**Kick-off: six-axis laser welding robot arm**

Sheet-metal shops want to replace hand welding on runs that change weekly. We will supply a six-axis arm on its own floor stand, with a welding head, a fibre laser cabinet and a water chiller. Plan for 300 sets a year.

**Work**
- Parts lie on a table 800 mm high. The wrist centre must reach 1,300 mm from the vertical axis, and the arm must swing 150° either way.
- Payload is 5 kg, centred up to 100 mm ahead of the tool flange and 80 mm off its axis.
- Each axis moving alone: 120°/s for the three main axes, 280°/s for the wrist axes.
- Return to a taught point within 0.1 mm, from either direction.
- The beam is 3 kW at 1,064 nm. It must weave over 4 mm to bridge poor gaps, and the operator needs a live picture of the joint.

**Room**
- Arm, stand and head together: at most 350 kg, on a foot inside a 900 mm circle.
- Each cabinet rolls, and stays within 450 × 850 mm and 850 mm high, without hoses and cables.
- Workshop air is 5 to 35 °C, with dust and spatter.

**Connections**
- Tool flange to ISO 9409-1-40-4-M6. The laser fibre ends in a QBH plug.
- Our motion controller has its own cabinet. It brings six 230 V servo drives, 24 V and an RS-485 position link.
- Laser and chiller share one 400 V, 32 A outlet with neutral. Source and head give up to 6 kW to the water.

**Safety and service**
- The arm holds its pose when power fails, and knows its position after two weeks switched off.
- The beam stops if cooling fails, a stop button is pressed or the fibre is unplugged.

Processes and suppliers are open.

**Design reasoning**

**What the table and the payload ask**

1. **Link lengths.** I put the shoulder 150 mm ahead of the vertical axis, make the lower arm 600 mm, and set the wrist 720 mm along a tube that lies 120 mm above the elbow. With the lower arm at its 70° limit, reach is 150 + 600 sin 70° + √(720² + 120²) = 1,444 mm.

2. **A 265 mm pedestal.** It lifts the shoulder to 740 mm. At full reach the wrist is then 945 mm above the floor, and with the beam upright the focus lies 201 mm lower, at 744 mm. Standing on the floor, the arm would work well below the table there.

3. **Load cases.** I estimate 15 kg for the lower arm, 33 kg for the upper arm with its motors and 4 kg for the wrist. At full reach they and the payload tip axis 1 with 9.81 × (15 × 0.43 + 33 × 0.71 + 4 × 1.44 + 5 × 1.63) = 430 N m. With the frame, which leans forward under its gear trains, I allow 600 N m on the main bearing.

**Keeping weight off the elbow**

4. **Motor 3 sits at the shoulder.** It turns a 200 mm crank, and a 600 mm rod passes the motion to the upper arm. At the elbow, its motor (5.0 kg) and main bearing (2.6 kg) alone would add 7.6 × 9.81 × 0.564 = 42 N m to axis 2. The price is that motor 3 follows the sum of axes 2 and 3.

5. **Two tension springs balance axis 2.** Its load is 9.81 × (42 × 0.564 + 15 × 0.282) = 274 N m. The springs (6 mm wire, 45 coils, about 4.5 N/mm) stretch 139 mm at 70°. They give 2 × 4.5 × 139 × 0.165 = 206 N m. A counterweight on a 200 mm tail would need over 100 kg.

6. **Iron below, aluminium above.** Base, gear pan, frame and gear covers are cast iron; the lower arm and elbow housing are A356. In iron the lower arm's casting would be 2.7 times as heavy.

**Turning the joints**

7. **One spur train for axes 1 to 3.** Stages of 13:167 and 15:150 give 128.5 to 1. A single stage with the same pinion would need 1,670 teeth, a wheel 1.67 m across at module 1. The output gear is hollow, so the harness passes through axis 1. A cycloidal reducer would have less play. I choose gears that can be set and replaced singly, and deal with the penalty below.

8. **Setting the play.** Eccentric bushes with 0.1 mm throw carry the intermediate shafts, and the motors are pushed into mesh. Each of these meshes is set to 0.02 mm at its tightest tooth.

9. **Torque, axis by axis.**
   - Axis 1: 3.5 × 128.5 × 0.95 = 427 N m, rated 425. With an estimated 46 kg m² at full reach, and about 9 more for the motor's rotor, it gains 120°/s in about 0.27 s. The crossed roller bearing sees 2 × 600 / 0.124 = 9.7 kN from tipping, against 50.9 kN static.
   - Axis 2: 274 − 206 = 68 N m to hold at 70°. The worst place is near 40°, where the springs are stretched less: 187 − 70 = 117 N m, against 425.
   - Axis 3: 9.81 × (4 × 0.73 + 5 × 0.915 + 14 × 0.29) = 113 N m from wrist, payload and tube, against 425. At 600 N m peak and 70° the rod carries 600 / (0.2 cos 70°) = 8.8 kN; its 3004 bearings bear 9.6 kN static.
   - Axis 4: 5 × 9.81 × 0.202 = 9.9 N m, against 33.
   - Axis 5: 5 × 9.81 × (0.185 + 0.08) = 13.0 N m, with what axis 6 reacts, against 15.
   - Axis 6: 5 × 9.81 × 0.08 = 3.9 N m, against 5.

10. **Stops.** A 22 mm S355 pin in a polyurethane sleeve stops axis 1. Peak torque puts 600 / 0.155 = 3.9 kN on it, or 140 to 160 MPa in bending. It is left soft, to bend in a crash and be drawn out. Polyurethane buffers stop axes 2 and 3.

**Motion into a slim wrist**

11. **Wrist motors ride behind the elbow.** Two 2 kg motors at the wrist would use up nearly the whole payload. Toothed belts (4:1) drive two 10 mm shafts through the 95 mm tube. Spur pairs (2.5:1) and bevel pairs (5:1) follow, 50 to 1 in all. Shaft twist and the coupling of axis 6 to axis 5 are the cost.

**Light, water and leads**

12. **A straight head with a spinning wedge.** Its 2.3° of silica bends the beam by 1.03°. Behind the 140 mm lens that draws a circle of 2 × 140 × tan 1.03° = 5 mm. A scanning mirror would have to fold the beam and widen the head. A beam splitter gives the camera its view, and the protective window sits in a side drawer.

13. **Two routes for cables.** Six power and six signal cables rise through axis 1, inside a tube of 33 mm bore that keeps the oil out. Fibre and head leads hang outside in loops. The conduit has 635 mm between its rings and needs 601 mm with axis 4 at −150°. The loop at the elbow has 485 mm and needs 385 mm. Over the head the fibre rises 170 mm from its plug: 51 mm straight, then a bow of 119 mm radius. A loop 75 mm lower would tighten this bow to 119 − 75 = 44 mm, against the 100 mm kept elsewhere, and at 3 kW the fibre could burn through there.

14. **Chiller.** The bought unit removes 7.5 kW and draws 2.6 kW. A 280 mm fan moves 3,000 m³/h, which the 10.1 kW warms by 10 K. Condenser coils behind door, back and left side use three faces of a small case.

15. **Beam interlocks.** Flow switch and temperature relay are in series, so a dead chiller also opens the circuit. The stop buttons of laser cabinet and controller act in two channels, and the fibre receiver bridges its contacts only when locked. A break-sensing wire in the fibre's sheath lies in series with these contacts.

**Making, at 300 sets a year**

- Sand castings, machined: base, frame, pan, covers, arm, elbow housing, crank, rod, wrist fork. The volume repays patterns but not dies.
- Turned, hobbed and case-hardened 16MnCr5: the spur gears. Their flanks are ground out of house.
- Laser-cut sheet, bent where needed: cabinets and brackets. The pedestal shell is spun, and the pedestal's top is faced after welding.
- Milled or turned 6061: the head, apart from its copper nozzle, and small housings.
- Bought: motors with resolvers and brakes, bearings, bevel gears, belts, optics, laser source, cooling unit, pump and castors.

**Assembly and service**

1. Anchor the pedestal through its plugged holes and bolt the base over two guide sleeves.
2. Press each output gear into its main bearing on the bench, so that the rollers carry no pressing force.
3. Build the axis 1 gear unit with the frame and set it on the base.
4. Fit lower arm and crank, then the trains of axes 2 and 3, with covers and motors.
5. Build the upper arm on the bench, hang it on the elbow pins and connect the rod.
6. Fit springs and wrist, plug in the harness and add the head.
7. Roll up the cabinets, then connect fibre, hoses and interlocks.

Belts are reached through plugged windows, the laser source through two locked side covers.

**Check against the brief**

- Reach 1,300 mm: met, 1,444. Table at 800 mm: met, focus down to 744 mm at full reach.
- Swing 150°: met, 170° either way.
- Payload: met on static torque; axis 5 is closest, 13.0 of 15 N m. The rest must cover the wrist's own weight and the leads' drag, which is to be measured.
- Speed: met for each axis alone. At 3,000 rpm the motors allow 140°/s against 120, and 321°/s on axis 4 and 360°/s on axes 5 and 6 against 280.
- Repeatability 0.1 mm: to be tested from one side; **missed** when axis 1 reverses, or axis 2 near upright. One slow mesh alone gives 0.02 × 1,444 / 112.5 = 0.26 mm, and I expect 0.3 to 0.5 mm in all. Until this is cured, I have seams approached from one side. Upright, axis 2 has no weight to hold its teeth to one side, and gives 0.02 × 600 / 112.5 = 0.11 mm. Both axes need wider output gears, split and sprung against the pinions, and deeper gear cases, as the first wheels run close over these gears. That leaves axis 1 with 0.02 × 1,444 / 835 = 0.03 mm from the fast mesh; every axis must then be tested from both sides. Still to be worked out are the width of the gears' halves, the force of their springs and the depth of the cases.
- Mass 350 kg: met by estimate, 225 + 80 + 3 = 308 kg. Even 250 kg for the arm would give 333 kg; to be weighed.
- Foot: met, 796 of 900 mm.
- Cabinets: met, on castors and within 450 × 850 × 850 mm. The laser cabinet is about 356 × 730 mm and 755 high, the chiller about 384 × 440 mm and 762 high.
- 3 kW beam and live picture: provided, to be tested. Weave: met, 5 mm against 4.
- Cooling 6 kW: met by rating, 7.5 kW; to be tested at 35 °C. Dust and spatter: to be tested. So is running at 5 °C, where the aluminium case leaves axis 4 half of its gears' play.
- Flange, QBH plug and controller links: met, by four M6 on a 40 mm circle, a QBH receiver, and sockets for six drives, 24 V and RS-485.
- Outlet: met, at most 21.7 of 32 A a phase, behind a 25 A breaker.
- Power failure: every axis motor has a spring brake; holding to be tested.
- Position memory: met with a full battery, 4,500 / 8.3 = 542 h, or 22 days. Two weeks take 2.8 of its 4.5 Ah; the age at which to change it must still be set.
- Beam stops: provided, to be tested.

Weak spots, all still open:
- Axes 4 to 6 have no mechanical stops. An overrun could tear the live fibre. The wire in its sheath then opens the source's interlock, but the fibre is lost. Before release axes 4 and 5 need fixed stops, and axis 6, which turns 600°, a trailing one.
- A full-speed crash costs the stop pin of axis 1, or the buffer and rod bearings of axis 3. Only the rod keeps the upper arm from swinging down, and past a 24 mm washer it could slip off its pin with a broken bearing. Washers of 50 mm, wider than the 42 mm bearings, are therefore meant to hold it. Each has a hub 4.5 mm high, as the bearings lie 4 mm deep in the rod. I have yet to work out the crash load on rod, pins and washers, and to ask the buyer about such repairs.
- The fibre's loop stands high over the head and moves with axes 5 and 6. Whether it keeps 100 mm over their whole travel is to be tested.
- With the head on, the camera could strike the links; I have limits in the controller keep them apart, whose angles are not yet worked out.
- Small voids may remain in the base, gear pan, motor caps and elbow housing; I have the first castings sectioned.

**Play in axes 1 and 2**

The model that follows still has plain output gears, and they hold up its release.

design.py (build123d, millimetres) builds the pieces and their assembly, and ends with product, the parts list, where each made piece names the folder of its shop programs. Its other words: bodies: what moves as one, the first standing still; joins: how the copies of a body hold; joints: a tree, each at 0 in the pose drawn; stops: copies that meet at the end of a range; loops: pins that close a linkage; couples: gears, screws, belts and cables; springs: their two ends; cables: drawn only; order: each copy with the way it comes from, and how far; show: about six seconds of the product at work; stands: false if it is held, hung or bolted down; mounted: what a wall, door or bench holds; beside: lies by the product; yearly: how many are made in a year; spec: the ratings, loads, sizes and flows of such a product; drives: what moves each axis; tools: tool points with their payload. Part 1 of 6:

FILE: design.py
"""Six-axis laser welding robot: a 5 kg parallel-rod arm on its pedestal, with welding head, laser cabinet and chiller."""

import functools
import math
from collections import defaultdict
from contextlib import contextmanager

from build123d import *


# Links. Within the arm x points forward, y to its left and z up.
SHOULDER = (150, 475)  # axis 2, ahead of axis 1 and above the base's underside
LOWER_ARM, ELBOW_RISE, UPPER_ARM, FLANGE_OUT, CRANK = 600, 120, 720, 85, 200
POSE = {"axis 1": 0, "axis 2": -6, "axis 3": 38, "axis 4": 0, "axis 5": 32, "axis 6": 0}
RANGES = {"axis 1": (-170, 170), "axis 2": (-70, 70), "axis 3": (-65, 70), "axis 4": (-150, 150), "axis 5": (-115, 115), "axis 6": (-300, 300)}

# Shop sizes
STOCK, DRAFT, LEAD, PLAY = 2, 1.5, 0.5, 0.04  # machining stock, casting draft, lead-in chamfer, what a slip fit takes off the shaft
GRIP, PRESS, SHIM = 0.01, 0.04, 1  # what an m5 bearing seat and a pressed pin have over their size; a shim pack, chosen at assembly
DOWEL_FLOAT = 0.5  # of two close fits between two pieces one is a slot, which has so much room either way
PITCH = {3: 0.5, 4: 0.7, 5: 0.8, 6: 1, 8: 1.25, 10: 1.5, 12: 1.75, 16: 2}
CLEAR = {3: 3.4, 4: 4.5, 5: 5.5, 6: 6.6, 8: 9, 10: 11, 16: 18}
HEAD = {3: 5.5, 4: 7, 5: 8.5, 6: 10, 8: 13, 10: 16, 12: 18}
CLINCH_HOLE, GLAND_HOLE = 8.7, 20.2  # for an M6 self-clinching nut and an M20 gland
KEY = {3: 2.5, 4: 3, 5: 4, 6: 5, 8: 6, 10: 8, 12: 10}
BALL = {"688": (8, 16, 5), "6800": (10, 19, 5), "6900": (10, 22, 6), "6804": (20, 32, 7), "6004": (20, 42, 12), "3004": (20, 42, 16)}

# Pedestal
PEDESTAL_H, PEDESTAL_TOP_R, PEDESTAL_FOOT_R, SHELL_T, SHELL_R = 265, 345, 398, 5, 10
TOP_D, TOP_BORE, TOP_T = 600, 360, 24  # faced after welding
FOOT_BORE, FOOT_FLATS, FOOT_T = 620, 410, 10
ANCHORS, ACCESS_D, ACCESS_RIM = [(x, y) for x in (-100, 100) for y in (-242, 242)], 46, (50, 2)  # M20 floor anchors: drill and socket reach them through plugged holes beside the base

# Base
BASE_R, BASE_H, BASE_WALL, BASE_REAR, BASE_HALF, NECK_R, NECK_TOP = 224, 80, 10, -355, 172, 110, 130
BASE_BOLTS, LUG_H = [(243, 0), (-190, 202), (-190, -202)], 24
GUIDE_D, GUIDE_IN = 22, 6  # guide sleeves round the two rear bolts
LEDGE_Z, BOTTOM_SCREWS = 6, [(x, s * y) for x, y in [(193, 70), (0, 205), (-200, 152), (-335, 152)] for s in (1, -1)]  # of the bottom cover
HUMP_FRONT, HUMP_TOP, SLOPE, SLOPE_AT = -246, 215, 60, (-311, 140)
SPARE_WAY, SPARE_WAY_D, SPARE_WAY_Z = (-45, 166), 20, 89  # plugged way out for a lead of the user's
PLATE_SIZE, PLATE_T, HATCH = (328, 160), 4, (290, 120)
PLATE_SCREWS = [(u, v) for u in (-152, 0, 152) for v in (-70, 70)]
SOCKETS, SOCKET_D, SOCKET_PITCH, RELEASE_AT = [(78, 20), (121, 20), (35, 20)], 30, 32, (128, -38)
GUARD_D, GUARD_H, GUARD_T = 30, 22, 1.5  # the brake release lies 12 down in a shroud that only a finger enters
BOARD_SIZE, BOARD_AT, BOARD_PITCH, BOARD_LIFT = (140, 80), (-65, -8), (130, 70), 8
POWER_D, SIGNAL_D, HARNESS_GRIP, HARNESS_Z, GRIP_PITCH = 7, 4, -225, 32, 48  # the harness's cables, and where the bottom cover grips them
BATTERY_AT, BATTERY_PITCH, BATTERY_H, PLATE_EARTH = (62, -34), 82, 58, (14, 48)

# Gear train of axes 1 to 3; z runs outward from the output bearing's face, x toward the intermediate shaft
SLOW_M, FAST_M, MOTOR_Z, WHEEL_Z, PINION_Z, OUTPUT_Z, SHIFT = 1.5, 1, 13, 167, 15, 150, 0.3
# Teeth are drawn finished. Their flanks are ground after hardening, true to the ground seats and out of house: the shop has no gear grinder
FLANK_STOCK = (0.02, 0.013)  # the hob leaves so much on a flank, and so much more for each 100 of diameter; the large wheels are quenched in a press
BACKLASH, BEVEL_BACKLASH = 0.02, 0.01  # off each spur gear, in modules, and off each lapped bevel gear; bushes, motors and shims then set a mesh to 0.02 at its tightest tooth
BUSH_D, BUSH_L, THROW, INDEX_CIRCLE, INDEX_N, INDEX_D = 44, 10, 0.1, 39.5, 36, 2  # eccentric bushes: they change the slow mesh's play by 0.07 either way, in steps of 0.013 at most
BUSH_LIP, BUSH_LIP_IN = 1, 2.5  # the bearing's outer ring holds a bush down by this lip
GEAR_SEAT = 12  # so long a gear's hub is tight in its bearing, which centres the teeth
WEB_HOLE = 25  # the main bearing's outer screws go in through these holes in the output gear's web
ANVIL_WAY, END_CAP_B = 25, 7  # an anvil backs the inner bearing's cone through this bore while the intermediate shaft is pressed in; a cap closes it flush
MOTOR_FLOAT = 0.4  # room round a geared motor's pilot: it is pushed into mesh before its screws are tightened
MID_D, MID_OD, MID_B = 15, 35, 11.75  # taper roller bearing 30202
MID = (SLOW_M * (PINION_Z + OUTPUT_Z) / 2, 0)
BUSH_AT = (MID[0], THROW)
INDEX_PIN = (MID[0] + INDEX_CIRCLE / 2, THROW)
FAST_CENTRES = FAST_M * (MOTOR_Z + WHEEL_Z) / 2
MOTOR_AT = (MID[0] + FAST_CENTRES, 0)
CROSS_D, CROSS_OD, CROSS_B, CROSS_PITCH, CROSS_INNER, CROSS_OUTER, CROSS_N, CROSS_SINK = 80, 165, 22, 124, 97, 148, 10, 5.4
HUB_FACE, HUB_PILOT, HUB_BORE, HUB_CIRCLE, HUB_N, WEB_TOP = -40, 3, 38, 59, 8, 14
CASE_BACK, SEAL_SEAT, CASE_FLOOR, SPLIT, ROOM_TOP, COVER_TOP, MOTOR_FACE, MID_BOSS = -38, -35, -26, 27, 43, 52, 60, 67
CASE_R, ROOM_R = (138, 111, 69), (118, 87, 28)  # round the output, the intermediate shaft and the motor
OUTPUT_TEETH, PINION_TEETH, WHEEL_TEETH, WHEEL_HUB, WHEEL_SEAT = (3, 25), (1, 28), (28, 40), 45, 18
MID_BEARINGS, KEY_AT, WHEEL_SHRINK, CROSS_SEAT = (-1 - MID_B, 46 + MID_B), 36.5, 18.03, 165.04  # the wheel is shrunk on; the main bearing slides into its seat
MID_FLOORS = (MID_BEARINGS[0] - BUSH_LIP, MID_BEARINGS[1] + BUSH_LIP)
COVER_SCREWS = [(x, s * y) for x, y in [(-120, 42), (-65, 109), (27, 124), (149, 96), (196, 73)] for s in (1, -1)]
COVER_DOWELS, OIL_PLUGS, COVER_SEAT = [(92, 109), (92, -109)], [(128, 58), (128, -58)], 38
MOUNT_CIRCLE, MOUNT_N, MOUNT_START, MOUNT_TOP = 128, 3, 60, 73  # three tapped bosses on the raised disc take the user's equipment
CASE_Y, CASE_LEAN, SWING_Z, SWING_TURN = 113, 46, 170, -75  # where the trains sit; the swing motor stands off the line of its train
PAN_SCREWS = [(135, -40), (108, 104), (108, -104), (30, 127), (30, -127), (-75, 128), (-170, 121), (-223, 0), (-177, -85), (-87, -111)]  # 4 of iron or more between a counterbore and the oil
DECK_HOLES, WAIST_HOLES = [PAN_SCREWS[k] for k in (0, 7, 9)], [(20, 240), (105, 265)]
WAIST_PLUG_Y = 138.7  # a plug closes the rear hole on each side
PAN_DOWELS, PAN_SEAT, DECK_TOP, DECK_PLUG, DRAIN_PLUG, PAN_FLOOR, PAN_BOSS = [(132, 50), (-211, -49)], 182, 235, (-150, -55), (-175, 30), -12, -22

# End stops, which are met just past the controller's limits, and zero marks
# The stop pin of axis 1 stays elastic under the drive's peak torque (150 MPa). A crash at full speed (102 J) bends it at 16 kN and ends 4 degrees on; it is then drawn and renewed.
SWING_STOP_R, SWING_STOP_D, SWING_STOP_Z, SWING_STOP_IN, STOP_SLEEVE_D, SWING_LUG = 155, 22, (102, 146), 42, 28, 13
SHOULDER_LUG_R, SHOULDER_LUG_T, SHOULDER_LUG_Y, OVERTRAVEL = (104, 130), 26, -52, 0.2
ROD_BUFFER_AT, ROD_BUFFER_FACE, ROD_BUFFER, ROD_BUFFER_STUD = (0, 300), -41, (50, 10), 10
EYE_WINDOW, EYE_WINDOW_Z = (38, 50), 190  # in the lower arm's back, so far from each of its axes: an eye of the rod dips in with its washer while the buffer gives
EYE_WINDOWS = [(0, EYE_WINDOW_Z), (0, LOWER_ARM - EYE_WINDOW_Z)]
MARK_D, MARK_DEPTH, MARK_ANGLE = 3, 1, 35  # a mark is read to 1; one motor turn moves it by 3 or more

# Main motors
MOTOR_D, MOTOR_L, MOTOR_PILOT, MOTOR_CIRCLE, MOTOR_FLANGE, MOTOR_SHAFT, MOTOR_PIN, MOTOR_SHANK = 102, 146, 80, 116, 10, 18, -10, 9.97
CAP_OUTLINE, CAP_H, BOX_H, CAP_SCREWS = [(0, 0, 56), (68, 0, 22)], 16, 53, [(-22, 40), (-22, -40), (78, 0)]
LOOP_HOLDER, LOOP_HOLDER_FACE = (0, 33), 58  # on the connection box: the turning end of the loop of fibre and head leads

# Horns and springs
ANCHOR_UP, SPRING_Y, LUG_W, LUG_IN, HORN_T, HORN_LEAN = 165, 105, 50, 118, 6, 32
HORN_SCREWS, EYE_SWING, UPPER_EYE_SWING = [(-15, -16), (15, -16)], (-101, 101), (-203, 90.5)
SPRING_D, SPRING_WIRE, SPRING_COILS, SPRING_FREE, EYE_REACH, EYE_W, EYE_PIN, EYE_BORE = 46, 6, 45, 354, 36, 14, 14, 18

# Lower arm, crank and rod
ARM_HALF, ARM_HUB_R, ARM_TOP_R, ARM_WALL, ARM_BOSS = 49, 100, 40, 10, 50
BUFFER_AT, BUFFER_FACE, BUFFER, WINDOW, WINDOW_AT, WINDOW_FACE = (-47, 4), 101, (46, 50, 22), (54, 58), (0, 531), 45
CRANK_Y, CRANK_DISC, ROD_HALF, ROD_EYE, ROD_PIN, CENTRE_BEARING, ROD_BOSS = (51, 73), 66, 12, 27, 20, -6, 19
CLIP_AT, CLIP_TAB = (-14, 370), 9  # a clip on each side keeps fibre and head leads from the springs
ELBOW_CLIP = (14, 480)  # from here the head leads hang in a loop to the service bracket
ARM_HOLES = [(25, -72), (25, 72)]  # with the clips' holes they hold the lower arm while it is machined
ROD_END = -BALL["3004"][2] / 2  # the rod carries 8.8 kN at peak torque with axis 3 at its end
ROD_HOLES, ROD_SEAT = [(0, 55), (0, LOWER_ARM - 55)], 42.03  # the rod hangs on its bearings' outer rings, which retaining compound holds
CENTRE_PIN = CRANK_Y[0] - ROD_BOSS  # the pin on axis 2 stands so much further left than the rod's
CENTRE_SEAT, CENTRE_FLOAT = 42.02, 1  # the main bearings locate arm and crank; the bearing between them slides in a G7 seat, clear of its floor
TAPER_Y, TAPER_B, ELBOW_SEAL_Y, CHEEK_Y, PIVOT_FACE, PIVOT_D, PIVOT_CIRCLE = 26.75, 15.25, 43, (52, 78), 82, 28, 43

# Upper arm; x along the tube from the elbow
BARREL_FRONT, TUBE_REAR, TUBE_SEAT, TUBE_D, TUBE_BORE, TUBE_PILOT, TUBE_END = 165, -48, 90, 95, 72, 74, 586
TUBE_BEARINGS = (TUBE_REAR + SHIM, 142)
ROLL_OD, ROLL_B, ROLL_SPLIT, ROLL_BACK, ROLL_MOTOR_FACE, STOP_AT = 115, 13, -68, -94, -104, 222
RING_Z, IDLER_Z, ROLL_ANGLE, TUBE_CIRCLE = 168, 75, 203, 82
RING_TEETH, ROLL_TEETH, IDLER_TEETH, IDLER_HUB, SMALL_TEETH, SMALL_PIN = (-66, -55), (-69, -53), (-78, -69), -83, (-36, -25), -13
ROLL_GEAR_SEAT, ROLL_FLOORS = TUBE_PILOT + 0.03, (-46 + BUSH_LIP, -90 - BUSH_LIP)  # the gear is tight in the tube; the floors of the intermediate shaft's seats
ROLL_BUSH_D, ROLL_INDEX_CIRCLE, ROLL_INDEX_N = 32, 27, 24  # eccentric bushes of axis 4; at 5 C the aluminium case leaves half of the play that they set
ROLL_MID_R = FAST_M * (RING_Z + PINION_Z) / 2
ROLL_MOTOR_R = ROLL_MID_R + FAST_M * (IDLER_Z + PINION_Z) / 2
SIDE_PADS, SIDE_FACE, TOP_SCREWS, TOP_FACE = [(120, 0), (10, 0)], 84, [(-12, 0), (-34, 0)], 92
SERVICE_TOP, SERVICE_HOLES = 44, [(x, -SIDE_FACE - 28) for x in (170, 215)]
SHAFT_R, SHAFT_ANGLE, SHAFT_D, SHAFT_BAR, SHAFT_ENDS = 25, 40.5, 8, 10, (-131, 603)  # the long shafts
BELT_FLOOR, BELT_BACK, BELT_R, BELT_CIRCLE, MOTOR_PLATE_T, THICK_WASHER = -104, -134, 69, 128, 10, 2
BELT_PITCH, BELT_W, BELT_TEETH, PULLEY_Z, BELT_PLANES, SMALL_OFFSET = 3, 9, 75, (16, 64), (-111, -126), 39.5
PULLEY_HUB, PLATE_R, TENSION_HOLE, SLEEVE_BORE, SLEEVE_SEAT = 10, 72, 8.5, 94.4, 94.48  # each motor's plate shifts 2 either way on its screws
BELT_SLACK = 10  # a motor goes on so far to the side, 4.5 nearer to its shaft
PULLEY_PINS = (BELT_PLANES[0] - PULLEY_HUB, BELT_PLANES[1] + PULLEY_HUB)
BELT_WINDOW, BELT_WINDOW_AT, BELT_WINDOW_RIM = 23, (0, -117), (27, 2)  # a finger leads the slack belt onto its pulley, and plucks it for its tension
SMALL_SIDE, SMALL_L, SMALL_PILOT, SMALL_CIRCLE, SMALL_SHAFT, SMALL_SEAT, SMALL_CAP_H, SMALL_CAP_SCREWS = 76, 168, 50, 80, 37, 151, 12, [(0, 29), (0, -29)]
CONDUIT_D, CLAMP_AT, CLAMP_UP, BRACKET_T = 34, (98, -22), 39, 4
FIBRE_D, LEADS_D, HOLDER_UP = 8, 14, 24  # the laser's fibre, and the bundle of the head's leads and tubes
FRONT_CLAMP_TURN, CLAMP_AIM = 45, (42, 48)  # both rings are aimed along the helix that the conduit takes when axis 4 winds it up
FRONT_CLAMP = Rot(FRONT_CLAMP_TURN, 0, 0) * Pos(560, 0, 1 - TUBE_D / 2) * Rot(180, 0, 0)  # seat of the conduit's holder under the tube
MAIN_SOCKET, SMALL_SOCKET, PLUG_L, PLUG_THREAD = (70, 0, 108), (48, 0, 157), 24, (14, 0.75)  # a motor's plug is slim enough to pass the cable tube beside the other leads

# Wrist; x from the wrist's centre
FORK_BACK, FORK_R, FORK_HALF, FORK_GAP, FORK_ROOT, FORK_BORE, FORK_POCKET = -128, 42, 46, 20.5, -49, 64, -95
FORK_SCREWS, FORK_DOWELS, FORK_SEAT = [(y, z) for y in (-13, 13) for z in (-42, 42)], [(0, 44), (0, -44)], -114
SIDE_CIRCLE, SIDE_T, DRUM_R, DRUM_HALF, DRUM_FLAT = 72, 6, 41.5, 20, 37
WRIST_M, SPUR_Z, BEVEL_Z, BEVEL_Y, BEVEL_FACE, MITRE_M, MITRE_Z, MITRE_FACE, MITRE_BACK, MITRE_PIN = 0.8, (14, 35), (15, 75), 30, 8, 1.25, 20, 6, 18.5, 15.5
CROWN_CIRCLE, CROWN_T, SLEEVE, SLEEVE_SCREW, SPUR_PIN, SPUR_TEETH = 36, 6, (-90, -66), -78, -110, (-105, -97)
SLEEVE_D, SLEEVE_FRONT, SLEEVE_FLAT, DRIFT_CIRCLE, DRIFT_D = 19, -56, 45.5, 17.5, 3  # a bevel pinion's cartridge; a three-pin drift reaches its rim through the wheel
WRIST_SHIM = 0.3  # packs along the cross shaft, picked in steps of 0.01
CROWN_DOWELS, NOSE_LOCK, INNER_SPACER, OUTER_SPACER = 112.5, (MITRE_BACK + 2.3, 0), (-8.85, 12), (-39, -MITRE_BACK - 6)  # the dowels' angle; the spacers along the cross shaft
CROSS_WEB = DRUM_HALF + CROWN_T + WRIST_SHIM  # the cross shaft's flange
CROWN_PILOT, NEEDLES, NOSE_SHIM, FLANGE_BEARING, FLANGE_SEAL = 28, (-43, -33), 0.5, 59, (25, 32, 4)
TILT_SEAL, SEAL_GROOVE, SEAL_TRACK, GREASE_AT = (66.4, 1.78), (66, 70.6, 1.3), (63, 80, 0.3), (-22, 0)  # the seal is squeezed by a sixth
FLANGE_D, FLANGE_T, FLANGE_BORE, FLANGE_CIRCLE = 50, 12, 25, 40  # ISO 9409-1-40-4-M6
BARREL_THREAD = (30, 1.5)
NEEDLE_BEARING_BORE = 12  # shaft diameter, inside the needles
NEEDLE_BEARING_OD = 16  # outside diameter, once pressed in
NEEDLE_BEARING_L = 10  # width
NEEDLE_BEARING_NEEDLE = 1.5  # needle diameter
NEEDLE_BEARING_N = 22  # needles
NEEDLE_BEARING_WALL = 0.5  # cup wall

# Welding head; z along the beam from the nozzle's tip
HEAD_TILT, HEAD_FLANGE = 37, (-137, 120)  # the tool flange's slant and centre, seen from the head
ADAPTER_D, ADAPTER_T, ADAPTER_SCREWS = 56, 10, [(-19, 0), (19, 0)]
BODY_SIDE, BODY_Z, VIEW_Z, CAMERA_X, BRACKET_HALF, BRACKET_TOP, BRACKET_BACK = 46, (95, 190), 144, -68, 18, 168, -86
BRACKET_SCREWS, WOBBLE_Z, WOBBLE_PITCH = [(y, z) for y in (-13.5, 13.5) for z in (134, 154)], 152, (22, 54)
WOBBLE_UP, CASSETTE, CASSETTE_IN, LENS_RING, OPTIC_D, APERTURE = 15, (28, 14, 5.5), 37, (118, 125), 22, 16
# The head is straight, so it weaves by a spinning wedge: 2.3 degrees of silica bend the beam by 1.03, which leads the focus of the 140 lens round a circle of 5.
WEDGE, WEDGE_BORE, WEDGE_CELL = 2.3, 16, [(20, -5, -2), (24, -2, 2), (20, 2, 5)]  # two halves, turned against each other for a smaller circle, are drawn as one
DRAWER_Z, DRAWER, DRAWER_END, DRAWER_FRONT, DRAWER_PITCH, WINDOW_Z = 113, (32, 10), -14, (46, 13, 3), 39, 114.4
GALLERY_AT, RECEIVER_Z, BAYONET_Z, PLUG_WATER = (-16.5, 126.5), 250, -12, (14, 26)  # the body's water way; the QBH plug's pins and water nipples
BRACKET_SEAT, NOZZLE_L, NOZZLE_THREAD, CAMERA_THREAD, SOCKET_TOP = 12, 42, (16, 1), (25, 0.75), 280

# Cabinets; x across the front, y to the back
SKIN_T, SKIN_R, FRAME_T, FLOOR_T, CASTOR_H, CASTOR_PITCH, CASTOR_IN, POST = 1.5, 6, 3, 6, 70, 48, 48, 26
CHILLER_AT, CHILLER_TURN, CHILLER = (422, -166), -4, (374, 360, 705)
GRILLE, GRILLE_PITCH, GRILLE_D, DOOR_TOP, DISPLAY_Z, DISPLAY_CUT = (14, 23), (18.5, 16.7), 12.5, 558, 628, (100, 50)
FAN_AT, FAN_D, FAN_PITCH, GRIP_Z, GRIP_CUT = (CHILLER[0] / 2, CHILLER[1] / 2), 280, 226, 650, (96, 44)
FAN_GUARD, FAN_RING, FAN_HOLE, DOOR_PULL = (143, 54), 48, 298, (32, 28, 2)  # the guard's radius and height; the blades run in a ring under the lid
LASER_AT, LASER_TURN, LASER = (-632, -590), 9, (315, 640, 565)
HOOD_H, CONSOLE_D, CONSOLE_LIP, CONSOLE_RAKE, SCREEN_AT, SCREEN_CUT, BUTTONS = 145, 190, 40, 35, (232, 70), (100, 70), [(88, 50), (124, 50)]
CONSOLE_NOSE, SCREEN_WINDOW, DISPLAY_WINDOW = 20, (84, 56, 0, 2), (80, 26, 8, 2)


def polar(r, angle, about=(0, 0)):
    return about[0] + r * math.cos(math.radians(angle)), about[1] + r * math.sin(math.radians(angle))


def ring(d, n, start=0, about=(0, 0)):
    """n points on a bolt circle."""
    return [polar(d / 2, start + 360 * k / n, about) for k in range(n)]


def corners(w, h, about=(0, 0)):
    return [(about[0] + u * w / 2, about[1] + v * h / 2) for u in (-1, 1) for v in (-1, 1)]


POWER_LANES, SIGNAL_LANES = ring(16, 6, 30), ring(26, 6, 60)  # the cables' places in the hollow of axis 1
COVER_MOUNTS = ring(MOUNT_CIRCLE, MOUNT_N, MOUNT_START)
SWING_MOTOR_AT = polar(FAST_CENTRES, SWING_TURN, MID)
ROLL_MID, ROLL_MOTOR = polar(ROLL_MID_R, ROLL_ANGLE), polar(ROLL_MOTOR_R, ROLL_ANGLE)
ROLL_BUSH_AT = polar(THROW, ROLL_ANGLE + 90, ROLL_MID)
ROLL_INDEX_PIN = polar(ROLL_INDEX_CIRCLE / 2, ROLL_ANGLE, ROLL_BUSH_AT)
ROLL_SCREWS = [polar(93.5, ROLL_ANGLE + a) for a in (65, 110, 157, 203, 250, 295)] + [polar(107, ROLL_ANGLE + a) for a in (-33, 33)]
ROLL_DOWELS, ROLL_PLUG = [polar(96, ROLL_ANGLE + a) for a in (-49, 49)], polar(78, ROLL_ANGLE - 88)
FRAME_SLOT, COVER_SLOT, ROLL_SLOT = ("-z", SWING_Z + SPLIT, PAN_DOWELS, 8, 11), ("-z", SPLIT, COVER_DOWELS, 8, 11), ("+x", ROLL_SPLIT, ROLL_DOWELS, 4, 9)  # face, level, dowels, width, depth
PLATE_SLOT, FORK_SLOT, ADAPTER_SLOT = ("+x", UPPER_ARM + FORK_BACK, FORK_DOWELS, 4, 6.5), ("-x", FORK_BACK, FORK_DOWELS, 4, 6), ("+z", ADAPTER_T, [(0, FLANGE_CIRCLE / 2), (0, 0)], 6, ADAPTER_T + 0.5)
ELBOW_AT = polar(LOWER_ARM, 90 - POSE["axis 2"])
SPRING_LEAN = math.degrees(math.atan2(ELBOW_AT[0], ELBOW_AT[1] - ANCHOR_UP))
SPRING_L = math.hypot(ELBOW_AT[0], ELBOW_AT[1] - ANCHOR_UP) - 2 * EYE_REACH

# Where the three gear trains and the connector plate lie on frame and base
SWING_TRAIN = Pos(0, 0, SWING_Z) * Rot(0, 0, 180)
RIGHT_TRAIN = Pos(SHOULDER[0], -CASE_Y, SHOULDER[1]) * Rot(0, 180 - CASE_LEAN, 0) * Rot(90, 0, 0)
LEFT_TRAIN = Pos(SHOULDER[0], CASE_Y, SHOULDER[1]) * Rot(0, 180 - CASE_LEAN, 0) * Rot(-90, 0, 0)
HATCH_PLACE = Pos(SLOPE_AT[0], 0, SLOPE_AT[1]) * Rot(0, -SLOPE, 0) * Rot(0, 0, -90)
HEAD_SEAT = Pos(HEAD_FLANGE[0], 0, HEAD_FLANGE[1]) * Rot(0, 180 - HEAD_TILT, 0)  # the tool flange's face in the head
CONSOLE_FACE = Pos(0, -CONSOLE_NOSE, CONSOLE_LIP) * Rot(90 - CONSOLE_RAKE, 0, 0)


# ---------------------------------------------------------------- sketches and features
# A feature lies along an axis, "x", "y" or "z"; its sketch has the two other coordinates. A face, such as "-y", is named by the way it looks.

CUT = Mode.SUBTRACT
PLANES = {"x": Plane.YZ, "y": Plane.XZ, "z": Plane.XY}


def spot(axis, at, level):
    return {"x": (level, *at), "y": (at[0], level, at[1]), "z": (*at, level)}[axis]


def normal(face):
    return spot(face[1], (0, 0), 1 if face[0] == "+" else -1)


def seat(face, level=0, at=(0, 0)):
    """The place on a face, with z pointing out of it."""
    return Location(Plane(spot(face[1], at, level), (0, 1, 0) if face[1] == "x" else (1, 0, 0), normal(face)))


def outline(*points):
    """A polygon; a third number rounds its corner."""
    runs = []
    for before, here, after in zip(points[-1:] + points[:-1], points, points[1:] + points[:1]):
        p = Vector(here[:2])
        u, v = (Vector(before[:2]) - p).normalized(), (Vector(after[:2]) - p).normalized()
        if len(here) > 2 and here[2]:
            half = math.acos(u.dot(v)) / 2
            runs.append([p + u * here[2] / math.tan(half), p + (u + v).normalized() * here[2] * (1 / math.sin(half) - 1), p + v * here[2] / math.tan(half)])
        else:
            runs.append([p])
    return closed(runs)


def closed(runs):
    """The face inside points and three-point arcs, which straight lines join."""
    edges = []
    for run, following in zip(runs, runs[1:] + runs[:1]):
        if len(run) == 3:
            edges.append(Edge.make_three_point_arc(*run))
        if (Vector(run[-1]) - Vector(following[0])).length > 1e-6:
            edges.append(Edge.make_line(run[-1], following[0]))
    return Face(Wire(edges))


def hull(*circles):
    """A band drawn round circles (x, y, r), given anticlockwise."""
    leave = [math.degrees(math.atan2(b[1] - a[1], b[0] - a[0]) - math.acos((a[2] - b[2]) / math.dist(a[:2], b[:2]))) for a, b in zip(circles, circles[1:] + circles[:1])]
    return closed([[polar(c[2], leave[k - 1] + f * ((leave[k] - leave[k - 1]) % 360), c) for f in (0, 0.5, 1)] for k, c in enumerate(circles)])


def disc(d, at=(0, 0)):
    return Face(Wire.make_circle(d / 2, Plane((*at, 0))))


def oblong(w, h, r=0, at=(0, 0), angle=0):
    return Pos(*at) * Rot(0, 0, angle) * outline((-w / 2, -h / 2, r), (w / 2, -h / 2, r), (w / 2, h / 2, r), (-w / 2, h / 2, r))


def span(u0, u1, v0, v1, r=0):
    return outline((u0, v0, r), (u1, v0, r), (u1, v1, r), (u0, v1, r))


def folded(points, t, r):
    """The section of a bent sheet that lies to the left of the line through points; r is the inside radius."""
    ways = [(Vector(b) - Vector(a)).normalized() for a, b in zip(points, points[1:])]
    near, far = [], []
    for p, u, v in zip(points, ways[:1] + ways, ways + ways[-1:]):
        q, bend = Vector(p) + Vector(-u.Y - v.Y, u.X + v.X) * t / (1 + u.dot(v)), u.cross(v).Z
        radii = (0, 0) if abs(bend) < 1e-9 else (r + t, r) if bend > 0 else (r, r + t)
        near.append((*p, radii[0]))
        far.append((q.X, q.Y, radii[1]))
    return outline(*near, *far[::-1])


def pad(sketch, axis, a, b, mode=Mode.ADD):
    """Extrudes a sketch, or several, from level a to level b."""
    faces = sketch if isinstance(sketch, list) else [sketch]
    add([extrude(Pos(spot(axis, (0, 0), a)) * (PLANES[axis] * f), abs(b - a), spot(axis, (0, 0), math.copysign(1, b - a)), mode=Mode.PRIVATE) for f in faces], mode=mode)


def cushion(sketch, axis, a, b, edge=0, mode=Mode.ADD, draft=DRAFT):
    """A cast pad or pocket: drafted from level a to level b, where its edge is rounded."""
    solid = Solid.extrude_taper(sketch if sketch.normal_at().Z > 0 else -sketch, (0, 0, abs(b - a)), draft)
    if edge:
        solid = solid.fillet(edge, solid.faces().sort_by(Axis.Z)[-1].edges())
    if (b < a) != (axis == "y"):
        solid = solid.mirror(Plane.XY)
    add(Pos(spot(axis, (0, 0), a)) * (PLANES[axis] * solid), mode=mode)


def revolved(profile):
    """A solid of revolution from corners (diameter, level); a third number chamfers the corner, or rounds it if negative."""
    given, points = [(p[0] / 2, *p[1:]) for p in profile], []
    for before, here, after in zip(given[-1:] + given[:-1], given, given[1:] + given[:1]):
        if len(here) > 2 and here[2] > 0:
            points += [tuple(Vector(here[:2]) + (Vector(q[:2]) - Vector(here[:2])).normalized() * here[2])[:2] for q in (before, after)]
        else:
            points.append((*here[:2], -here[2] if len(here) > 2 else 0))
    return Solid.revolve(Plane.XZ * outline(*points), 360, Axis.Z)


def turn(*profile, axis="z", at=(0, 0), mode=Mode.ADD):
    add(seat("+" + axis, 0, at) * revolved(profile), mode=mode)


def bore(face, level, points, *steps, lead=0, above=0):
    """Stepped holes from a face: each step is (diameter, depth). lead chamfers the mouth; above clears what stands over it."""
    d = steps[0][0]
    profile = [(0, above), (d + 2 * lead, above)] + [(d + 2 * lead, 0)] * bool(lead and above) + [(d, -lead)] * bool(lead)
    for (d, depth), (following, _) in zip(steps, [*steps[1:], (0, 0)]):
        profile += [(d, -depth), (following, -depth)]
    add([seat(face, level, p) * revolved(profile) for p in points], mode=CUT)


def tapped(face, level, points, m, depth):
    """Blind tapped holes; the tap drill goes three pitches deeper."""
    core, floor = m - PITCH[m], -depth - 3 * PITCH[m]
    add([seat(face, level, p) * revolved([(0, 0), (m, 0), (m, -depth), (core, -depth), (core, floor), (0, floor - 0.18 * core)]) for p in points], mode=CUT)


def sunk(face, level, points, m, grip, above):
    """Clearance holes for cap screws whose heads bear at level, counterbored from above."""
    add([seat(face, level, p) * revolved([(0, above), (HEAD[m] + 1, above), (HEAD[m] + 1, 0), (CLEAR[m], 0), (CLEAR[m], -grip), (0, -grip)]) for p in points], mode=CUT)


def slot_ends(dowels):
    """The slot of the first of two dowels points at the second, or at a spigot."""
    (u, v), (x, y) = dowels
    return ring(2 * DOWEL_FLOAT, 2, math.degrees(math.atan2(y - v, x - u)), (u, v))


def dowel_slot(face, level, dowels, d, depth):
    pad(hull(*[(*end, d / 2) for end in slot_ends(dowels)]), face[1], level, level - depth * sum(normal(face)), CUT)


AXIS = [(0, 0)]
# With an axis at 0, its mark stands beside that of the next link, or beside a rib on the frame.
ZERO_MARKS = {
    "Lower arm": Rot(0, -MARK_ANGLE, 0) * seat("+x", ARM_HUB_R - 1.6, (-61, 0)),
    "Crank": Rot(0, -MARK_ANGLE, 0) * seat("+x", ARM_HUB_R - 2.1, (61, 0)),
    "Elbow housing": seat("+z", 68, (BARREL_FRONT - 5, 0)),
    "Arm tube": seat("+z", TUBE_D / 2, (BARREL_FRONT + 6, 0)),
    "Wrist fork": seat("+z", FORK_R, (0, FORK_GAP + 4)),
    "Tilt housing": seat("+z", DRUM_R, (0, DRUM_HALF - 4)),
    "Wrist nose": seat("+y", 24, (0, FLANGE_OUT - FLANGE_T - 4)),
    "Tool flange": seat("+y", FLANGE_D / 2, (0, FLANGE_OUT - FLANGE_T + 3)),
}


def zero_mark(piece):
    add(ZERO_MARKS[piece] * revolved([(0, 1), (MARK_D, 1), (MARK_D, -MARK_DEPTH), (0, -MARK_DEPTH - 0.3 * MARK_D)]), mode=CUT)


def flank(m, z, shift, backlash):
    """(radius, half the tooth's angle) at the root, and at the start, middle and tip of a 20 degree involute."""
    angle = math.radians(20)
    pitch, base = m * z / 2, m * z / 2 * math.cos(angle)
    root, tip = pitch - (1.25 - shift) * m, pitch + (1 + shift) * m

    def half(r):
        roll = math.acos(min(base / r, 1))
        return math.degrees((m * (math.pi / 2 + 2 * shift * math.tan(angle)) - backlash) / (2 * pitch) + math.tan(angle) - angle - math.tan(roll) + roll)

    start = max(root, base)
    return [(r, half(r)) for r in (root, start, (start + tip) / 2, tip)]


def teeth(m, z, shift):
    """The outline of a spur gear, with a tooth on +x."""
    root, *curve = flank(m, z, shift, BACKLASH * m)
    runs = []
    for middle in (360 * k / z for k in range(z)):
        runs += [[polar(root[0], middle - root[1])], [polar(r, middle - h) for r, h in curve], [polar(r, middle + h) for r, h in curve[::-1]], [polar(root[0], middle + root[1])]]
    return closed(runs)


def bevel_teeth(m, z, mate, width, shift):
    """Straight bevel teeth whose cones meet at the origin, and the root cone's inner and outer corner (diameter, level)."""
    cone, reach = math.atan2(z, mate), m * math.hypot(z, mate) / 2
    virtual, small = z / math.cos(cone), 1 - width / reach

    def point(r, half, scale=1.0):
        high, across = polar(r, half, (-m * virtual / 2, 0))
        return Vector(reach * math.sin(cone) + high * math.cos(cone), across, high * math.sin(cone) - reach * math.cos(cone)) * scale

    root, *curve = flank(m, virtual, shift, BEVEL_BACKLASH)
    sections = [closed([[point(root[0] - 0.3, -root[1], s)], [point(r, -h, s) for r, h in curve], [point(r, h, s) for r, h in curve[::-1]], [point(root[0] - 0.3, root[1], s)]]).outer_wire() for s in (1, small)]
    tooth = Solid.make_loft(sections, ruled=True)
    return [Rot(0, 0, 360 * k / z) * tooth for k in range(z)], *[(2 * p.X, p.Z) for p in (point(root[0], 0, small - 0.01), point(root[0], 0, 1.01))]


# ---------------------------------------------------------------- pedestal and base

SHELL_LINE = [(TOP_D / 2 + 0.1, 0), (PEDESTAL_TOP_R - SHELL_T, 0), (PEDESTAL_FOOT_R - SHELL_T, PEDESTAL_H - 1 - SHELL_T - FOOT_T)]  # its inside, mouth up


def make_pedestal_shell():
    with BuildPart() as shell:
        revolve(Plane.XZ * folded(SHELL_LINE[::-1], SHELL_T, SHELL_R), Axis.Z)
    return shell.part


def make_pedestal_top():
    with BuildPart() as top:
        pad(disc(TOP_D), "z", -TOP_T, 0)
        bore("+z", 0, AXIS, (TOP_BORE, TOP_T))
        bore("+z", 0, ANCHORS, ACCESS_RIM, (ACCESS_D, TOP_T))
        bore("+z", 0, BASE_BOLTS, (16, TOP_T))
        for at in BASE_BOLTS:
            turn((0, 0), (GUIDE_D + 2 * LEAD, 0), (GUIDE_D, -LEAD), (GUIDE_D, -GUIDE_IN), (0, -GUIDE_IN - 0.3 * GUIDE_D), at=at, mode=CUT)
    return top.part


def make_pedestal_foot():
    with BuildPart() as foot:
        pad(disc(2 * PEDESTAL_FOOT_R), "z", 0, FOOT_T)
        pad((disc(FOOT_BORE) & oblong(FOOT_BORE + 2, FOOT_FLATS)).face(), "z", 0, FOOT_T, CUT)
        bore("+z", FOOT_T, ANCHORS, (22, FOOT_T))
    return foot.part


@functools.cache
def base_room():
    with BuildPart() as room:
        cushion(disc(2 * (BASE_R - BASE_WALL)), "z", -STOCK, BASE_H - 12, 6)
        cushion(span(BASE_REAR + BASE_WALL, -60, BASE_WALL - BASE_HALF, BASE_HALF - BASE_WALL, 10), "z", -STOCK, 44, 4)
        turn((0, 60), (330, 60), (330, 68), (198, 78, -8), (194, 114, -6), (92, 114, -5), (90, 98), (0, 98))
        pad(outline((-340, 30), (-120, 30), (-120, 62), (HUMP_FRONT - 11, 62, 6), (HUMP_FRONT - 11, 200), (-340, 56)), "y", -BASE_HALF + 16, BASE_HALF - 16)
        with PolarLocations(0, 4, 45):  # ribs
            pad(outline((40, 100), (100, 40), (230, 20), (230, 125), (40, 125)), "y", -5, 5, CUT)
        for at in BOTTOM_SCREWS:
            cushion(disc(28, at), "z", 70, -STOCK, mode=CUT)
        cushion(disc(60, (-SWING_STOP_R, 0)), "z", 80, SWING_STOP_Z[0] - SWING_STOP_IN - 8, 4, CUT, draft=3)
    return room.part


@functools.cache
def base_casting():
    with BuildPart() as base:
        cushion(span(BASE_REAR, -60, -BASE_HALF, BASE_HALF, 14), "z", -STOCK, HUMP_TOP, 6, draft=1)  # connector housing
        pad(outline((HUMP_FRONT, 74, 14), (-40, 74), (-40, 230), (HUMP_FRONT - 3, 230)), "y", -BASE_R, BASE_R, CUT)
        with Locations(HATCH_PLACE):
            pad(oblong(400, 400), "z", 0, 200, CUT)
        turn((0, -STOCK), (2 * BASE_R, -STOCK), (2 * BASE_R - 4, BASE_H, -8), (2 * NECK_R + 4, 92, -8), (2 * NECK_R, 126, -6), (96, 128), (94, NECK_TOP + STOCK), (0, NECK_TOP + STOCK))
        for (x, y), inward in zip(BASE_BOLTS, (180, 270, 90)):
            cushion(hull((x, y, 22), (*polar(42, inward, (x, y)), 34)), "z", -STOCK, LUG_H, 3)
        loft([Pos(x, 0, 0) * (Plane.YZ * outline((-6, 76), (6, 76), (5, z, 2), (-5, z, 2))) for x, z in ((100, 104), (212, 83))])  # rib that marks the zero of axis 1
        cushion(hull((-95, 0, 42), (-SWING_STOP_R, 0, 34)), "z", 78, SWING_STOP_Z[0], 4, draft=3)  # carries the stop of axis 1
        for side in (1, -1):  # ribs from the neck to the connector housing
            cushion(oblong(200, 11, 5, (HUMP_FRONT + 94, side * 82)), "z", 72, 106, 3, draft=3)
        cushion(disc(42, SPARE_WAY), "z", BASE_H - 2, SPARE_WAY_Z, 2, draft=10)
        add(base_room(), mode=CUT)
        with Locations(HATCH_PLACE):
            pad(oblong(*HATCH, 12), "z", -22, 10, CUT)
        pad(disc(HUB_BORE), "z", 90, 140, CUT)
    return base.part


def bottom_outline(gap):
    inset = BASE_WALL / 2 + gap
    return (disc(2 * (BASE_R - inset)) + span(BASE_REAR + inset, -60, inset - BASE_HALF, BASE_HALF - inset, 12 - gap)).face()


def make_base():
    with BuildPart() as base:
        add(base_casting())
        pad(oblong(900, 900), "z", -10, 0, CUT)
        pad(disc(110), "z", NECK_TOP, NECK_TOP + 10, CUT)
        bore("+z", NECK_TOP, AXIS, (CROSS_D, HUB_PILOT), lead=LEAD)
        bore("+z", NECK_TOP, ring(HUB_CIRCLE, HUB_N), (10, 34))
        bore("+z", LUG_H, BASE_BOLTS, (CLEAR[16], LUG_H))
        bore("-z", 0, BASE_BOLTS[1:], (GUIDE_D + PLAY, GUIDE_IN + 1), lead=LEAD)
        bore("+z", SPARE_WAY_Z, [SPARE_WAY], (SPARE_WAY_D, 24))
        pad(bottom_outline(0), "z", 0, LEDGE_Z, CUT)
        tapped("-z", LEDGE_Z, BOTTOM_SCREWS, 6, 11)
        with Locations(Pos(-SWING_STOP_R, 0, SWING_STOP_Z[0])):
            turn((0, 0), (SWING_STOP_D + 2 * LEAD, 0), (SWING_STOP_D, -LEAD), (SWING_STOP_D, -SWING_STOP_IN), (0, -SWING_STOP_IN - 0.3 * SWING_STOP_D), mode=CUT)
            bore("+z", 0, AXIS, (8, SWING_STOP_IN + 10))  # vent
        with Locations(HATCH_PLACE):
            tapped("+z", 0, PLATE_SCREWS, 5, 9)
    return base.part


def make_swing_stop():
    d, top = SWING_STOP_D + PRESS, SWING_STOP_Z[1] - SWING_STOP_Z[0]
    with BuildPart() as pin:  # left soft, to bend without breaking; its thread takes a puller
        turn((0, -SWING_STOP_IN), (d, -SWING_STOP_IN, 1), (d, top, 1), (0, top))
        tapped("+z", top, AXIS, 10, 15)
    return pin.part


def make_bottom_cover():
    with BuildPart() as cover:
        pad(bottom_outline(0.5), "z", LEDGE_Z - SKIN_T, LEDGE_Z)
        bore("+z", LEDGE_Z, BOTTOM_SCREWS + ring(GRIP_PITCH, 2, 90, (HARNESS_GRIP, 0)), (CLEAR[6], SKIN_T))
    return cover.part


def make_connector_plate():
    with BuildPart() as plate:
        pad(oblong(*PLATE_SIZE, 6), "z", 0, PLATE_T)
        bore("+z", PLATE_T, PLATE_SCREWS, (CLEAR[5], PLATE_T))
        bore("+z", PLATE_T, SOCKETS, (SOCKET_D + 0.5, PLATE_T))
        bore("+z", PLATE_T, [RELEASE_AT], (PANEL_HOLE, PLATE_T))
        bore("+z", PLATE_T, [p for s in SOCKETS for p in corners(SOCKET_PITCH, SOCKET_PITCH, s)] + corners(*BOARD_PITCH, BOARD_AT) + ring(BATTERY_PITCH, 2, 0, BATTERY_AT), (3, PLATE_T))
    return plate.part


def make_measurement_board():
    with BuildPart() as board:
        pad(oblong(*BOARD_SIZE), "z", 0, 1.6)
        bore("+z", 1.6, corners(*BOARD_PITCH), (3.2, 1.6))
    return board.part


# ---------------------------------------------------------------- frame and gear cases


def train_outline(radii):
    return hull((0, 0, radii[0]), (*MID, radii[1]), (*MOTOR_AT, radii[2]), (*MID, radii[1]))


def swing_room():
    return hull((0, 0, ROOM_R[0]), (*SWING_MOTOR_AT, ROOM_R[2]), (*MID, ROOM_R[1]))


def swing_outline():
    return hull((-75, -62, 76), (*SWING_MOTOR_AT, 53), (*MID, CASE_R[1]), (0, 0, CASE_R[0]), (-75, 62, 76))


def bush_seat(face, level, floor):
    bore(face, level, [BUSH_AT], (BUSH_D, abs(floor - level)), lead=LEAD)
    bore(face, floor, [INDEX_PIN], (INDEX_D, 3))


def case_seats():
    """Machined in a gear case: the seats of the output bearing, its seal and the intermediate shaft's bearing."""
    bore("+z", -1, AXIS, (CROSS_SEAT, CROSS_B - 1), (134, CROSS_B + 1), (100, -SEAL_SEAT - 1), (92, 40), lead=LEAD, above=3)
    tapped("+z", -CROSS_B, ring(CROSS_OUTER, CROSS_N), 5, 10)
    bore("+z", -CROSS_B - 2, AXIS, (100, 2), lead=LEAD)
    bush_seat("+z", -1, MID_FLOORS[0])
    bore("+z", MID_FLOORS[0], [BUSH_AT], (ANVIL_WAY, MID_FLOORS[0] - CASE_BACK))


def cover_bosses(motor):
    cushion(disc(62, MID), "z", ROOM_TOP, MID_BOSS, 5, draft=5)
    cushion(oblong(104, 104, 16, motor), "z", SPLIT + 6, MOTOR_FACE + STOCK)

def cover_seats(motor):
    """Machined in a gear cover: the intermediate shaft's outer seat and the motor's."""
    bush_seat("-z", ROOM_TOP, MID_FLOORS[1])
    pad(oblong(110, 110, 12, motor), "z", MOTOR_FACE, MOTOR_FACE + 5, CUT)
    bore("+z", MOTOR_FACE, [motor], (MOTOR_PILOT + MOTOR_FLOAT, 3.5), (30, 20), lead=LEAD)
    tapped("+z", MOTOR_FACE, ring(MOTOR_CIRCLE, 4, 45, motor), 6, 11.5)


@functools.cache
def pan_casting():
    with BuildPart() as pan, Locations(SWING_TRAIN):
        cushion(swing_outline(), "z", SPLIT + STOCK, PAN_FLOOR, 20)
        turn((86, 0), (250, 0), (249, -11), (220, -19, -6), (218, CASE_BACK, -4), (86, CASE_BACK))
        cushion(disc(62, MID), "z", 0, PAN_BOSS, 5, draft=5)
        cushion(span(-SWING_STOP_R - 10, -100, -SWING_LUG, SWING_LUG, 5), "z", SPLIT + STOCK, CASE_BACK + 1, 2, draft=1)  # stop lug; at 0 it stands over the base's rib
        cushion(swing_room(), "z", SPLIT + STOCK, -1, 3, CUT)
        turn((0, 1), (CROSS_OD - 6, 1), (CROSS_OD - 7, -19), (86, -19), (86, -50), (0, -50), mode=CUT)
    return pan.part


def make_gear_pan():
    with BuildPart() as pan:
        add(pan_casting())
        pad(oblong(600, 600), "z", SWING_Z + SPLIT, SWING_Z + SPLIT + 5, CUT)
        with Locations(SWING_TRAIN):
            case_seats()
        bore("-z", SWING_Z + PAN_FLOOR, [DRAIN_PLUG], (20, 1.5), (12, 12))
        sunk("-z", PAN_SEAT, PAN_SCREWS, 8, 20, 30)
        bore("+z", SWING_Z + SPLIT, PAN_DOWELS, (8, 11), (7.8, 13))
    return pan.part


@functools.cache
def frame_casting():
    x, z = SHOULDER
    deck, gap, face = SWING_Z + SPLIT - STOCK, CASE_Y + CASE_BACK, CASE_Y + SPLIT + STOCK
    with BuildPart() as frame:
        loft([Pos(0, 0, deck) * span(-72, 153, -140, 140, 76), Pos(0, 0, 410) * span(30, 226, -132, 132, 46)], ruled=True)  # the waist leans forward under the shoulder
        pad(outline((-120, DECK_TOP - 6), (140, DECK_TOP - 6, 16), (166, 288, 4), (300, 288), (300, 420), (-120, 420)), "y", -gap - 1, gap + 1, CUT)
        for side in (1, -1):
            cushion(outline((55, 240, 8), (118, 240, 8), (150, 322, 8), (112, 300, 8)), "y", side * 70, side * 112, 5, CUT)
            pad(hull((x, z + 100, LUG_W / 2), (x, z + ANCHOR_UP, LUG_W / 2)), "y", side * LUG_IN, side * face)
        with Locations(RIGHT_TRAIN, LEFT_TRAIN):
            cushion(train_outline(CASE_R), "z", SPLIT + STOCK, CASE_BACK, 26)
            cushion(train_outline(ROOM_R), "z", SPLIT + STOCK, CASE_FLOOR, 8, CUT, draft=2)
            turn((0, -30), (190, -30), (186, -1), (0, -1))
            cushion(disc(58, MID), "z", -30, -1, draft=3)
            turn((0, 1), (CROSS_OD - 6, 1), (CROSS_OD - 7, -19), (86, -19), (86, -50), (0, -50), mode=CUT)
        with Locations(SWING_TRAIN):
            cushion(swing_outline(), "z", SPLIT - STOCK, COVER_TOP + 2, 12)
            cover_bosses(SWING_MOTOR_AT)
            cushion(swing_room(), "z", SPLIT - STOCK, ROOM_TOP, 3, CUT)
        for limit, side in zip(RANGES["axis 2"], (1, -1)):  # the hub's buffer lands on these lugs
            flank_z = BUFFER_AT[1] + side * BUFFER[1] / 2
            with Locations(Pos(x, 0, z) * Rot(0, limit - side * OVERTRAVEL, 0)):
                cushion(span(*SHOULDER_LUG_R, *sorted((flank_z - side * 0.3, flank_z + side * SHOULDER_LUG_T)), 3), "y", -gap - 10, SHOULDER_LUG_Y, 2, draft=1)
            with Locations(Pos(x, 0, z) * Rot(0, -MARK_ANGLE, 0)):  # ribs that mark the zero of axes 2 and 3
                cushion(span(119, 132, -3, 3, 2), "y", side * (gap + 20), side * (gap + 0.5), draft=2)
        cushion(disc(104), "z", DECK_TOP - 10, DECK_TOP, draft=10)
        pad(disc(70), "z", deck, DECK_TOP + 5, CUT)
    return frame.part


def make_frame():
    x, z = SHOULDER
    deck, face = SWING_Z + SPLIT, CASE_Y + SPLIT
    with BuildPart() as frame:
        add(frame_casting())
        pad(oblong(700, 700), "z", deck - 5, deck, CUT)
        for side, looks in ((1, "+y"), (-1, "-y")):
            pad(span(-90, 320, 245, 700), "y", side * face, side * (face + 5), CUT)
            bore(looks, side * face, [(x, z + ANCHOR_UP)], (23, 4), (EYE_BORE, 30))
            tapped(looks, side * face, [(x + u, z + ANCHOR_UP + v) for u, v in HORN_SCREWS], 8, 13)
        with Locations(RIGHT_TRAIN, LEFT_TRAIN):
            case_seats()
            tapped("+z", SPLIT, COVER_SCREWS, 8, 16)
            bore("+z", SPLIT, COVER_DOWELS, (8, 11), (7.8, 13))
        with Locations(SWING_TRAIN):
            cover_seats(SWING_MOTOR_AT)
        bore("-z", deck, AXIS, (80, 50))
        bore("-z", deck, [DECK_PLUG], (12, 40))
        tapped("-z", deck, PAN_SCREWS, 8, 17)
        dowel_slot(*FRAME_SLOT)
        bore("-z", deck, PAN_DOWELS[1:], (8, 12.5))
        bore("-z", deck, DECK_HOLES, (8 - PITCH[8], 60))
        bore("+y", face + 5, WAIST_HOLES, (CLEAR[8], 2 * face + 10))  # to hold it while it is machined
    return frame.part


@functools.cache
def cover_casting():
    with BuildPart() as cover:
        cushion(train_outline(CASE_R), "z", SPLIT - STOCK, COVER_TOP, 19)
        turn((0, 45), (228, 45), (228, 51), (136, 60, -5), (128, 70, -4), (0, 70))  # crown and raised disc
        with PolarLocations(MOUNT_CIRCLE / 2, MOUNT_N, MOUNT_START):
            turn((0, 54), (25, 54), (21, MOUNT_TOP, -2.5), (0, MOUNT_TOP))
        cover_bosses(MOTOR_AT)
        cushion(disc(36, MID), "z", MID_BOSS + 1, MID_BOSS - 1.5, mode=CUT, draft=30)
        cushion(train_outline(ROOM_R), "z", SPLIT - STOCK, ROOM_TOP, 3, CUT)
        turn((0, 40), (190, 40), (190, ROOM_TOP - 1), (116, 51), (108, 61, -3), (0, 61), mode=CUT)
    return cover.part


def make_gear_cover():
    with BuildPart() as cover:
        add(cover_casting())
        pad(oblong(700, 700), "z", SPLIT - 5, SPLIT, CUT)
        cover_seats(MOTOR_AT)
        sunk("+z", COVER_SEAT, COVER_SCREWS, 8, 15, 25)
        dowel_slot(*COVER_SLOT)
        bore("-z", SPLIT, COVER_DOWELS[1:], (8, 11), (7.8, 13))
        tapped("+z", MOUNT_TOP, COVER_MOUNTS, 8, 12)
        bore("+z", COVER_TOP + 2, OIL_PLUGS, (20, 4), (12, 14))
    return cover.part


def make_output_gear():
    end = HUB_FACE - HUB_PILOT
    with BuildPart() as gear:
        pad(teeth(SLOW_M, OUTPUT_Z, -SHIFT), "z", *OUTPUT_TEETH)
        turn((0, end), (CROSS_D - PLAY, end, 1), (CROSS_D - PLAY, -GEAR_SEAT - 2), (CROSS_D + GRIP, -GEAR_SEAT), (CROSS_D + GRIP, 0), (112, 0), (112, OUTPUT_TEETH[0]), (0, OUTPUT_TEETH[0]))
        bore("+z", OUTPUT_TEETH[1], AXIS, (196, OUTPUT_TEETH[1] - WEB_TOP))
        bore("+z", WEB_TOP, AXIS, (HUB_BORE, 60), lead=LEAD)
        bore("+z", WEB_TOP, ring(HUB_CIRCLE, HUB_N), (CLEAR[10], 60))
        bore("+z", WEB_TOP, ring(CROSS_INNER, CROSS_N), (CLEAR[5], WEB_TOP))
        bore("+z", WEB_TOP, ring(CROSS_OUTER, CROSS_N), (WEB_HOLE, WEB_TOP))
    return gear.part


def make_pinion_shaft():
    low, high, d = MID_BEARINGS[0] + 0.75, MID_BEARINGS[1] - 0.75, MID_D + GRIP
    with BuildPart() as shaft:
        turn((0, low), (d, low, LEAD), (d, -1), (19, -1), (19, PINION_TEETH[1]), (WHEEL_SHRINK, PINION_TEETH[1]), (WHEEL_SHRINK, WHEEL_HUB, LEAD), (d, WHEEL_HUB), (d, high, LEAD), (0, high))
        pad(teeth(SLOW_M, PINION_Z, SHIFT), "z", *PINION_TEETH)
        pad(oblong(6, 14, 3, (0, KEY_AT)), "x", WHEEL_SEAT / 2 - 3.5, WHEEL_SEAT, CUT)  # DIN 6885
    return shaft.part


def indexed_bush(outside, inside, deep, circle, holes):
    length = deep + BUSH_LIP
    with BuildPart() as bush:  # the two of a shaft are set on the same hole
        turn((0, 0), (outside - GRIP, 0, 0.3), (outside - GRIP, length, 0.3), (0, length))
        bore("+z", length, [(0, -THROW)], (inside, deep), (inside - 2 * BUSH_LIP_IN, length), lead=0.3)
        bore("-z", 0, ring(circle, holes), (INDEX_D + 0.1, 4))
        bore("+z", length, [(0, circle / 2)], (INDEX_D, 0.5))  # marks the thick side
    return bush.part


def make_eccentric_bush():
    return indexed_bush(BUSH_D, MID_OD, BUSH_L, INDEX_CIRCLE, INDEX_N)


def make_roll_bush():
    return indexed_bush(ROLL_BUSH_D, *BALL["6900"][1:], ROLL_INDEX_CIRCLE, ROLL_INDEX_N)


def make_first_wheel():
    with BuildPart() as wheel:
        pad(teeth(FAST_M, WHEEL_Z, -SHIFT), "z", *WHEEL_TEETH)
        turn((0, WHEEL_TEETH[0]), (36, WHEEL_TEETH[0]), (36, WHEEL_HUB, 1), (0, WHEEL_HUB))
        bore("-z", WHEEL_TEETH[0], AXIS, (WHEEL_SEAT, 20), lead=LEAD)
        pad(span(0, WHEEL_SEAT / 2 + 2.8, -3, 3), "z", 0, 50, CUT)
    return wheel.part


def make_motor_pinion():
    with BuildPart() as pinion:
        turn((0, -20), (MOTOR_SHANK, -20), (MOTOR_SHANK, -3, LEAD), (0, -3))
        pad(teeth(FAST_M, MOTOR_Z, SHIFT), "z", -MOTOR_SHAFT - 15, -MOTOR_SHAFT)
        pad(disc(3, (0, MOTOR_PIN)), "x", -10, 10, CUT)
    return pinion.part


@functools.cache
def cap_casting():
    with BuildPart() as cap:
        cushion(hull(*CAP_OUTLINE), "z", -STOCK, CAP_H - 2, 5)
        cushion(disc(48), "z", CAP_H - 4, CAP_H, draft=20)
        cushion(hull((0, 0, 38), (56, 0, 14)), "z", -STOCK, CAP_H - 8, 3, CUT)
    return cap.part


def make_motor_cap():
    with BuildPart() as cap:
        add(cap_casting())
        pad(oblong(300, 300), "z", -5, 0, CUT)
        sunk("+z", 9, CAP_SCREWS, 4, 10, 10)
    return cap.part


@functools.cache
def box_casting():
    with BuildPart() as box:
        cushion(hull(*CAP_OUTLINE), "z", BOX_H + STOCK, -STOCK)
        cushion(span(-12, 12, 40, LOOP_HOLDER_FACE + 2.5, 3), "z", BOX_H + STOCK, -STOCK)
        cushion(hull((0, 0, 49), (58, 0, 14)), "z", BOX_H + STOCK, -STOCK, 0, CUT)
        pad([disc(13, p) for p in CAP_SCREWS[:2]], "z", -STOCK, BOX_H + STOCK)
    return box.part


def make_connection_box():
    with BuildPart() as box:  # on the motor of axis 1
        add(box_casting())
        pad(oblong(300, 300), "z", 0, BOX_H, Mode.INTERSECT)
        bore("+z", BOX_H, CAP_SCREWS, (5.5, BOX_H))
        bore("+y", LOOP_HOLDER_FACE + 3, [LOOP_HOLDER], (18, 3), (6, 17))
    return box.part


def make_cable_tube():
    with BuildPart() as tube:  # keeps the oil of axis 1 from the harness
        turn((33, -14, LEAD), (HUB_BORE - 0.1, -14, LEAD), (HUB_BORE - 0.1, 0), (40, 0), (40, 56, 1), (33, 56, 1))
    return tube.part


# ---------------------------------------------------------------- springs


def make_horn():
    knee, reach = 22, 64
    with BuildPart() as horn:  # lifting eye
        pad(folded([polar(reach, 90 - HORN_LEAN, (0, knee)), (0, knee), (0, -25)], HORN_T, 8), "x", -26, 26)
        bore("+y", HORN_T, HORN_SCREWS, (CLEAR[8], HORN_T))
        with Locations(Pos(0, 0, knee) * Rot(-HORN_LEAN, 0, 0)):
            pad(disc(32, (0, reach - 25)), "y", -10, 10, CUT)
    return horn.part


def make_spring_pin():
    face, inner = CASE_Y + SPLIT, SPRING_Y - EYE_W / 2 - 0.2
    with BuildPart() as pin:
        turn((0, inner), (EYE_PIN - PLAY, inner, LEAD), (EYE_PIN - PLAY, inner + EYE_W + 0.4), (EYE_BORE + PRESS, inner + EYE_W + 0.4, LEAD), (EYE_BORE + PRESS, face - 4), (22, face - 4), (22, face, LEAD), (0, face))
        tapped("-z", inner, AXIS, 8, 16)
    return pin.part
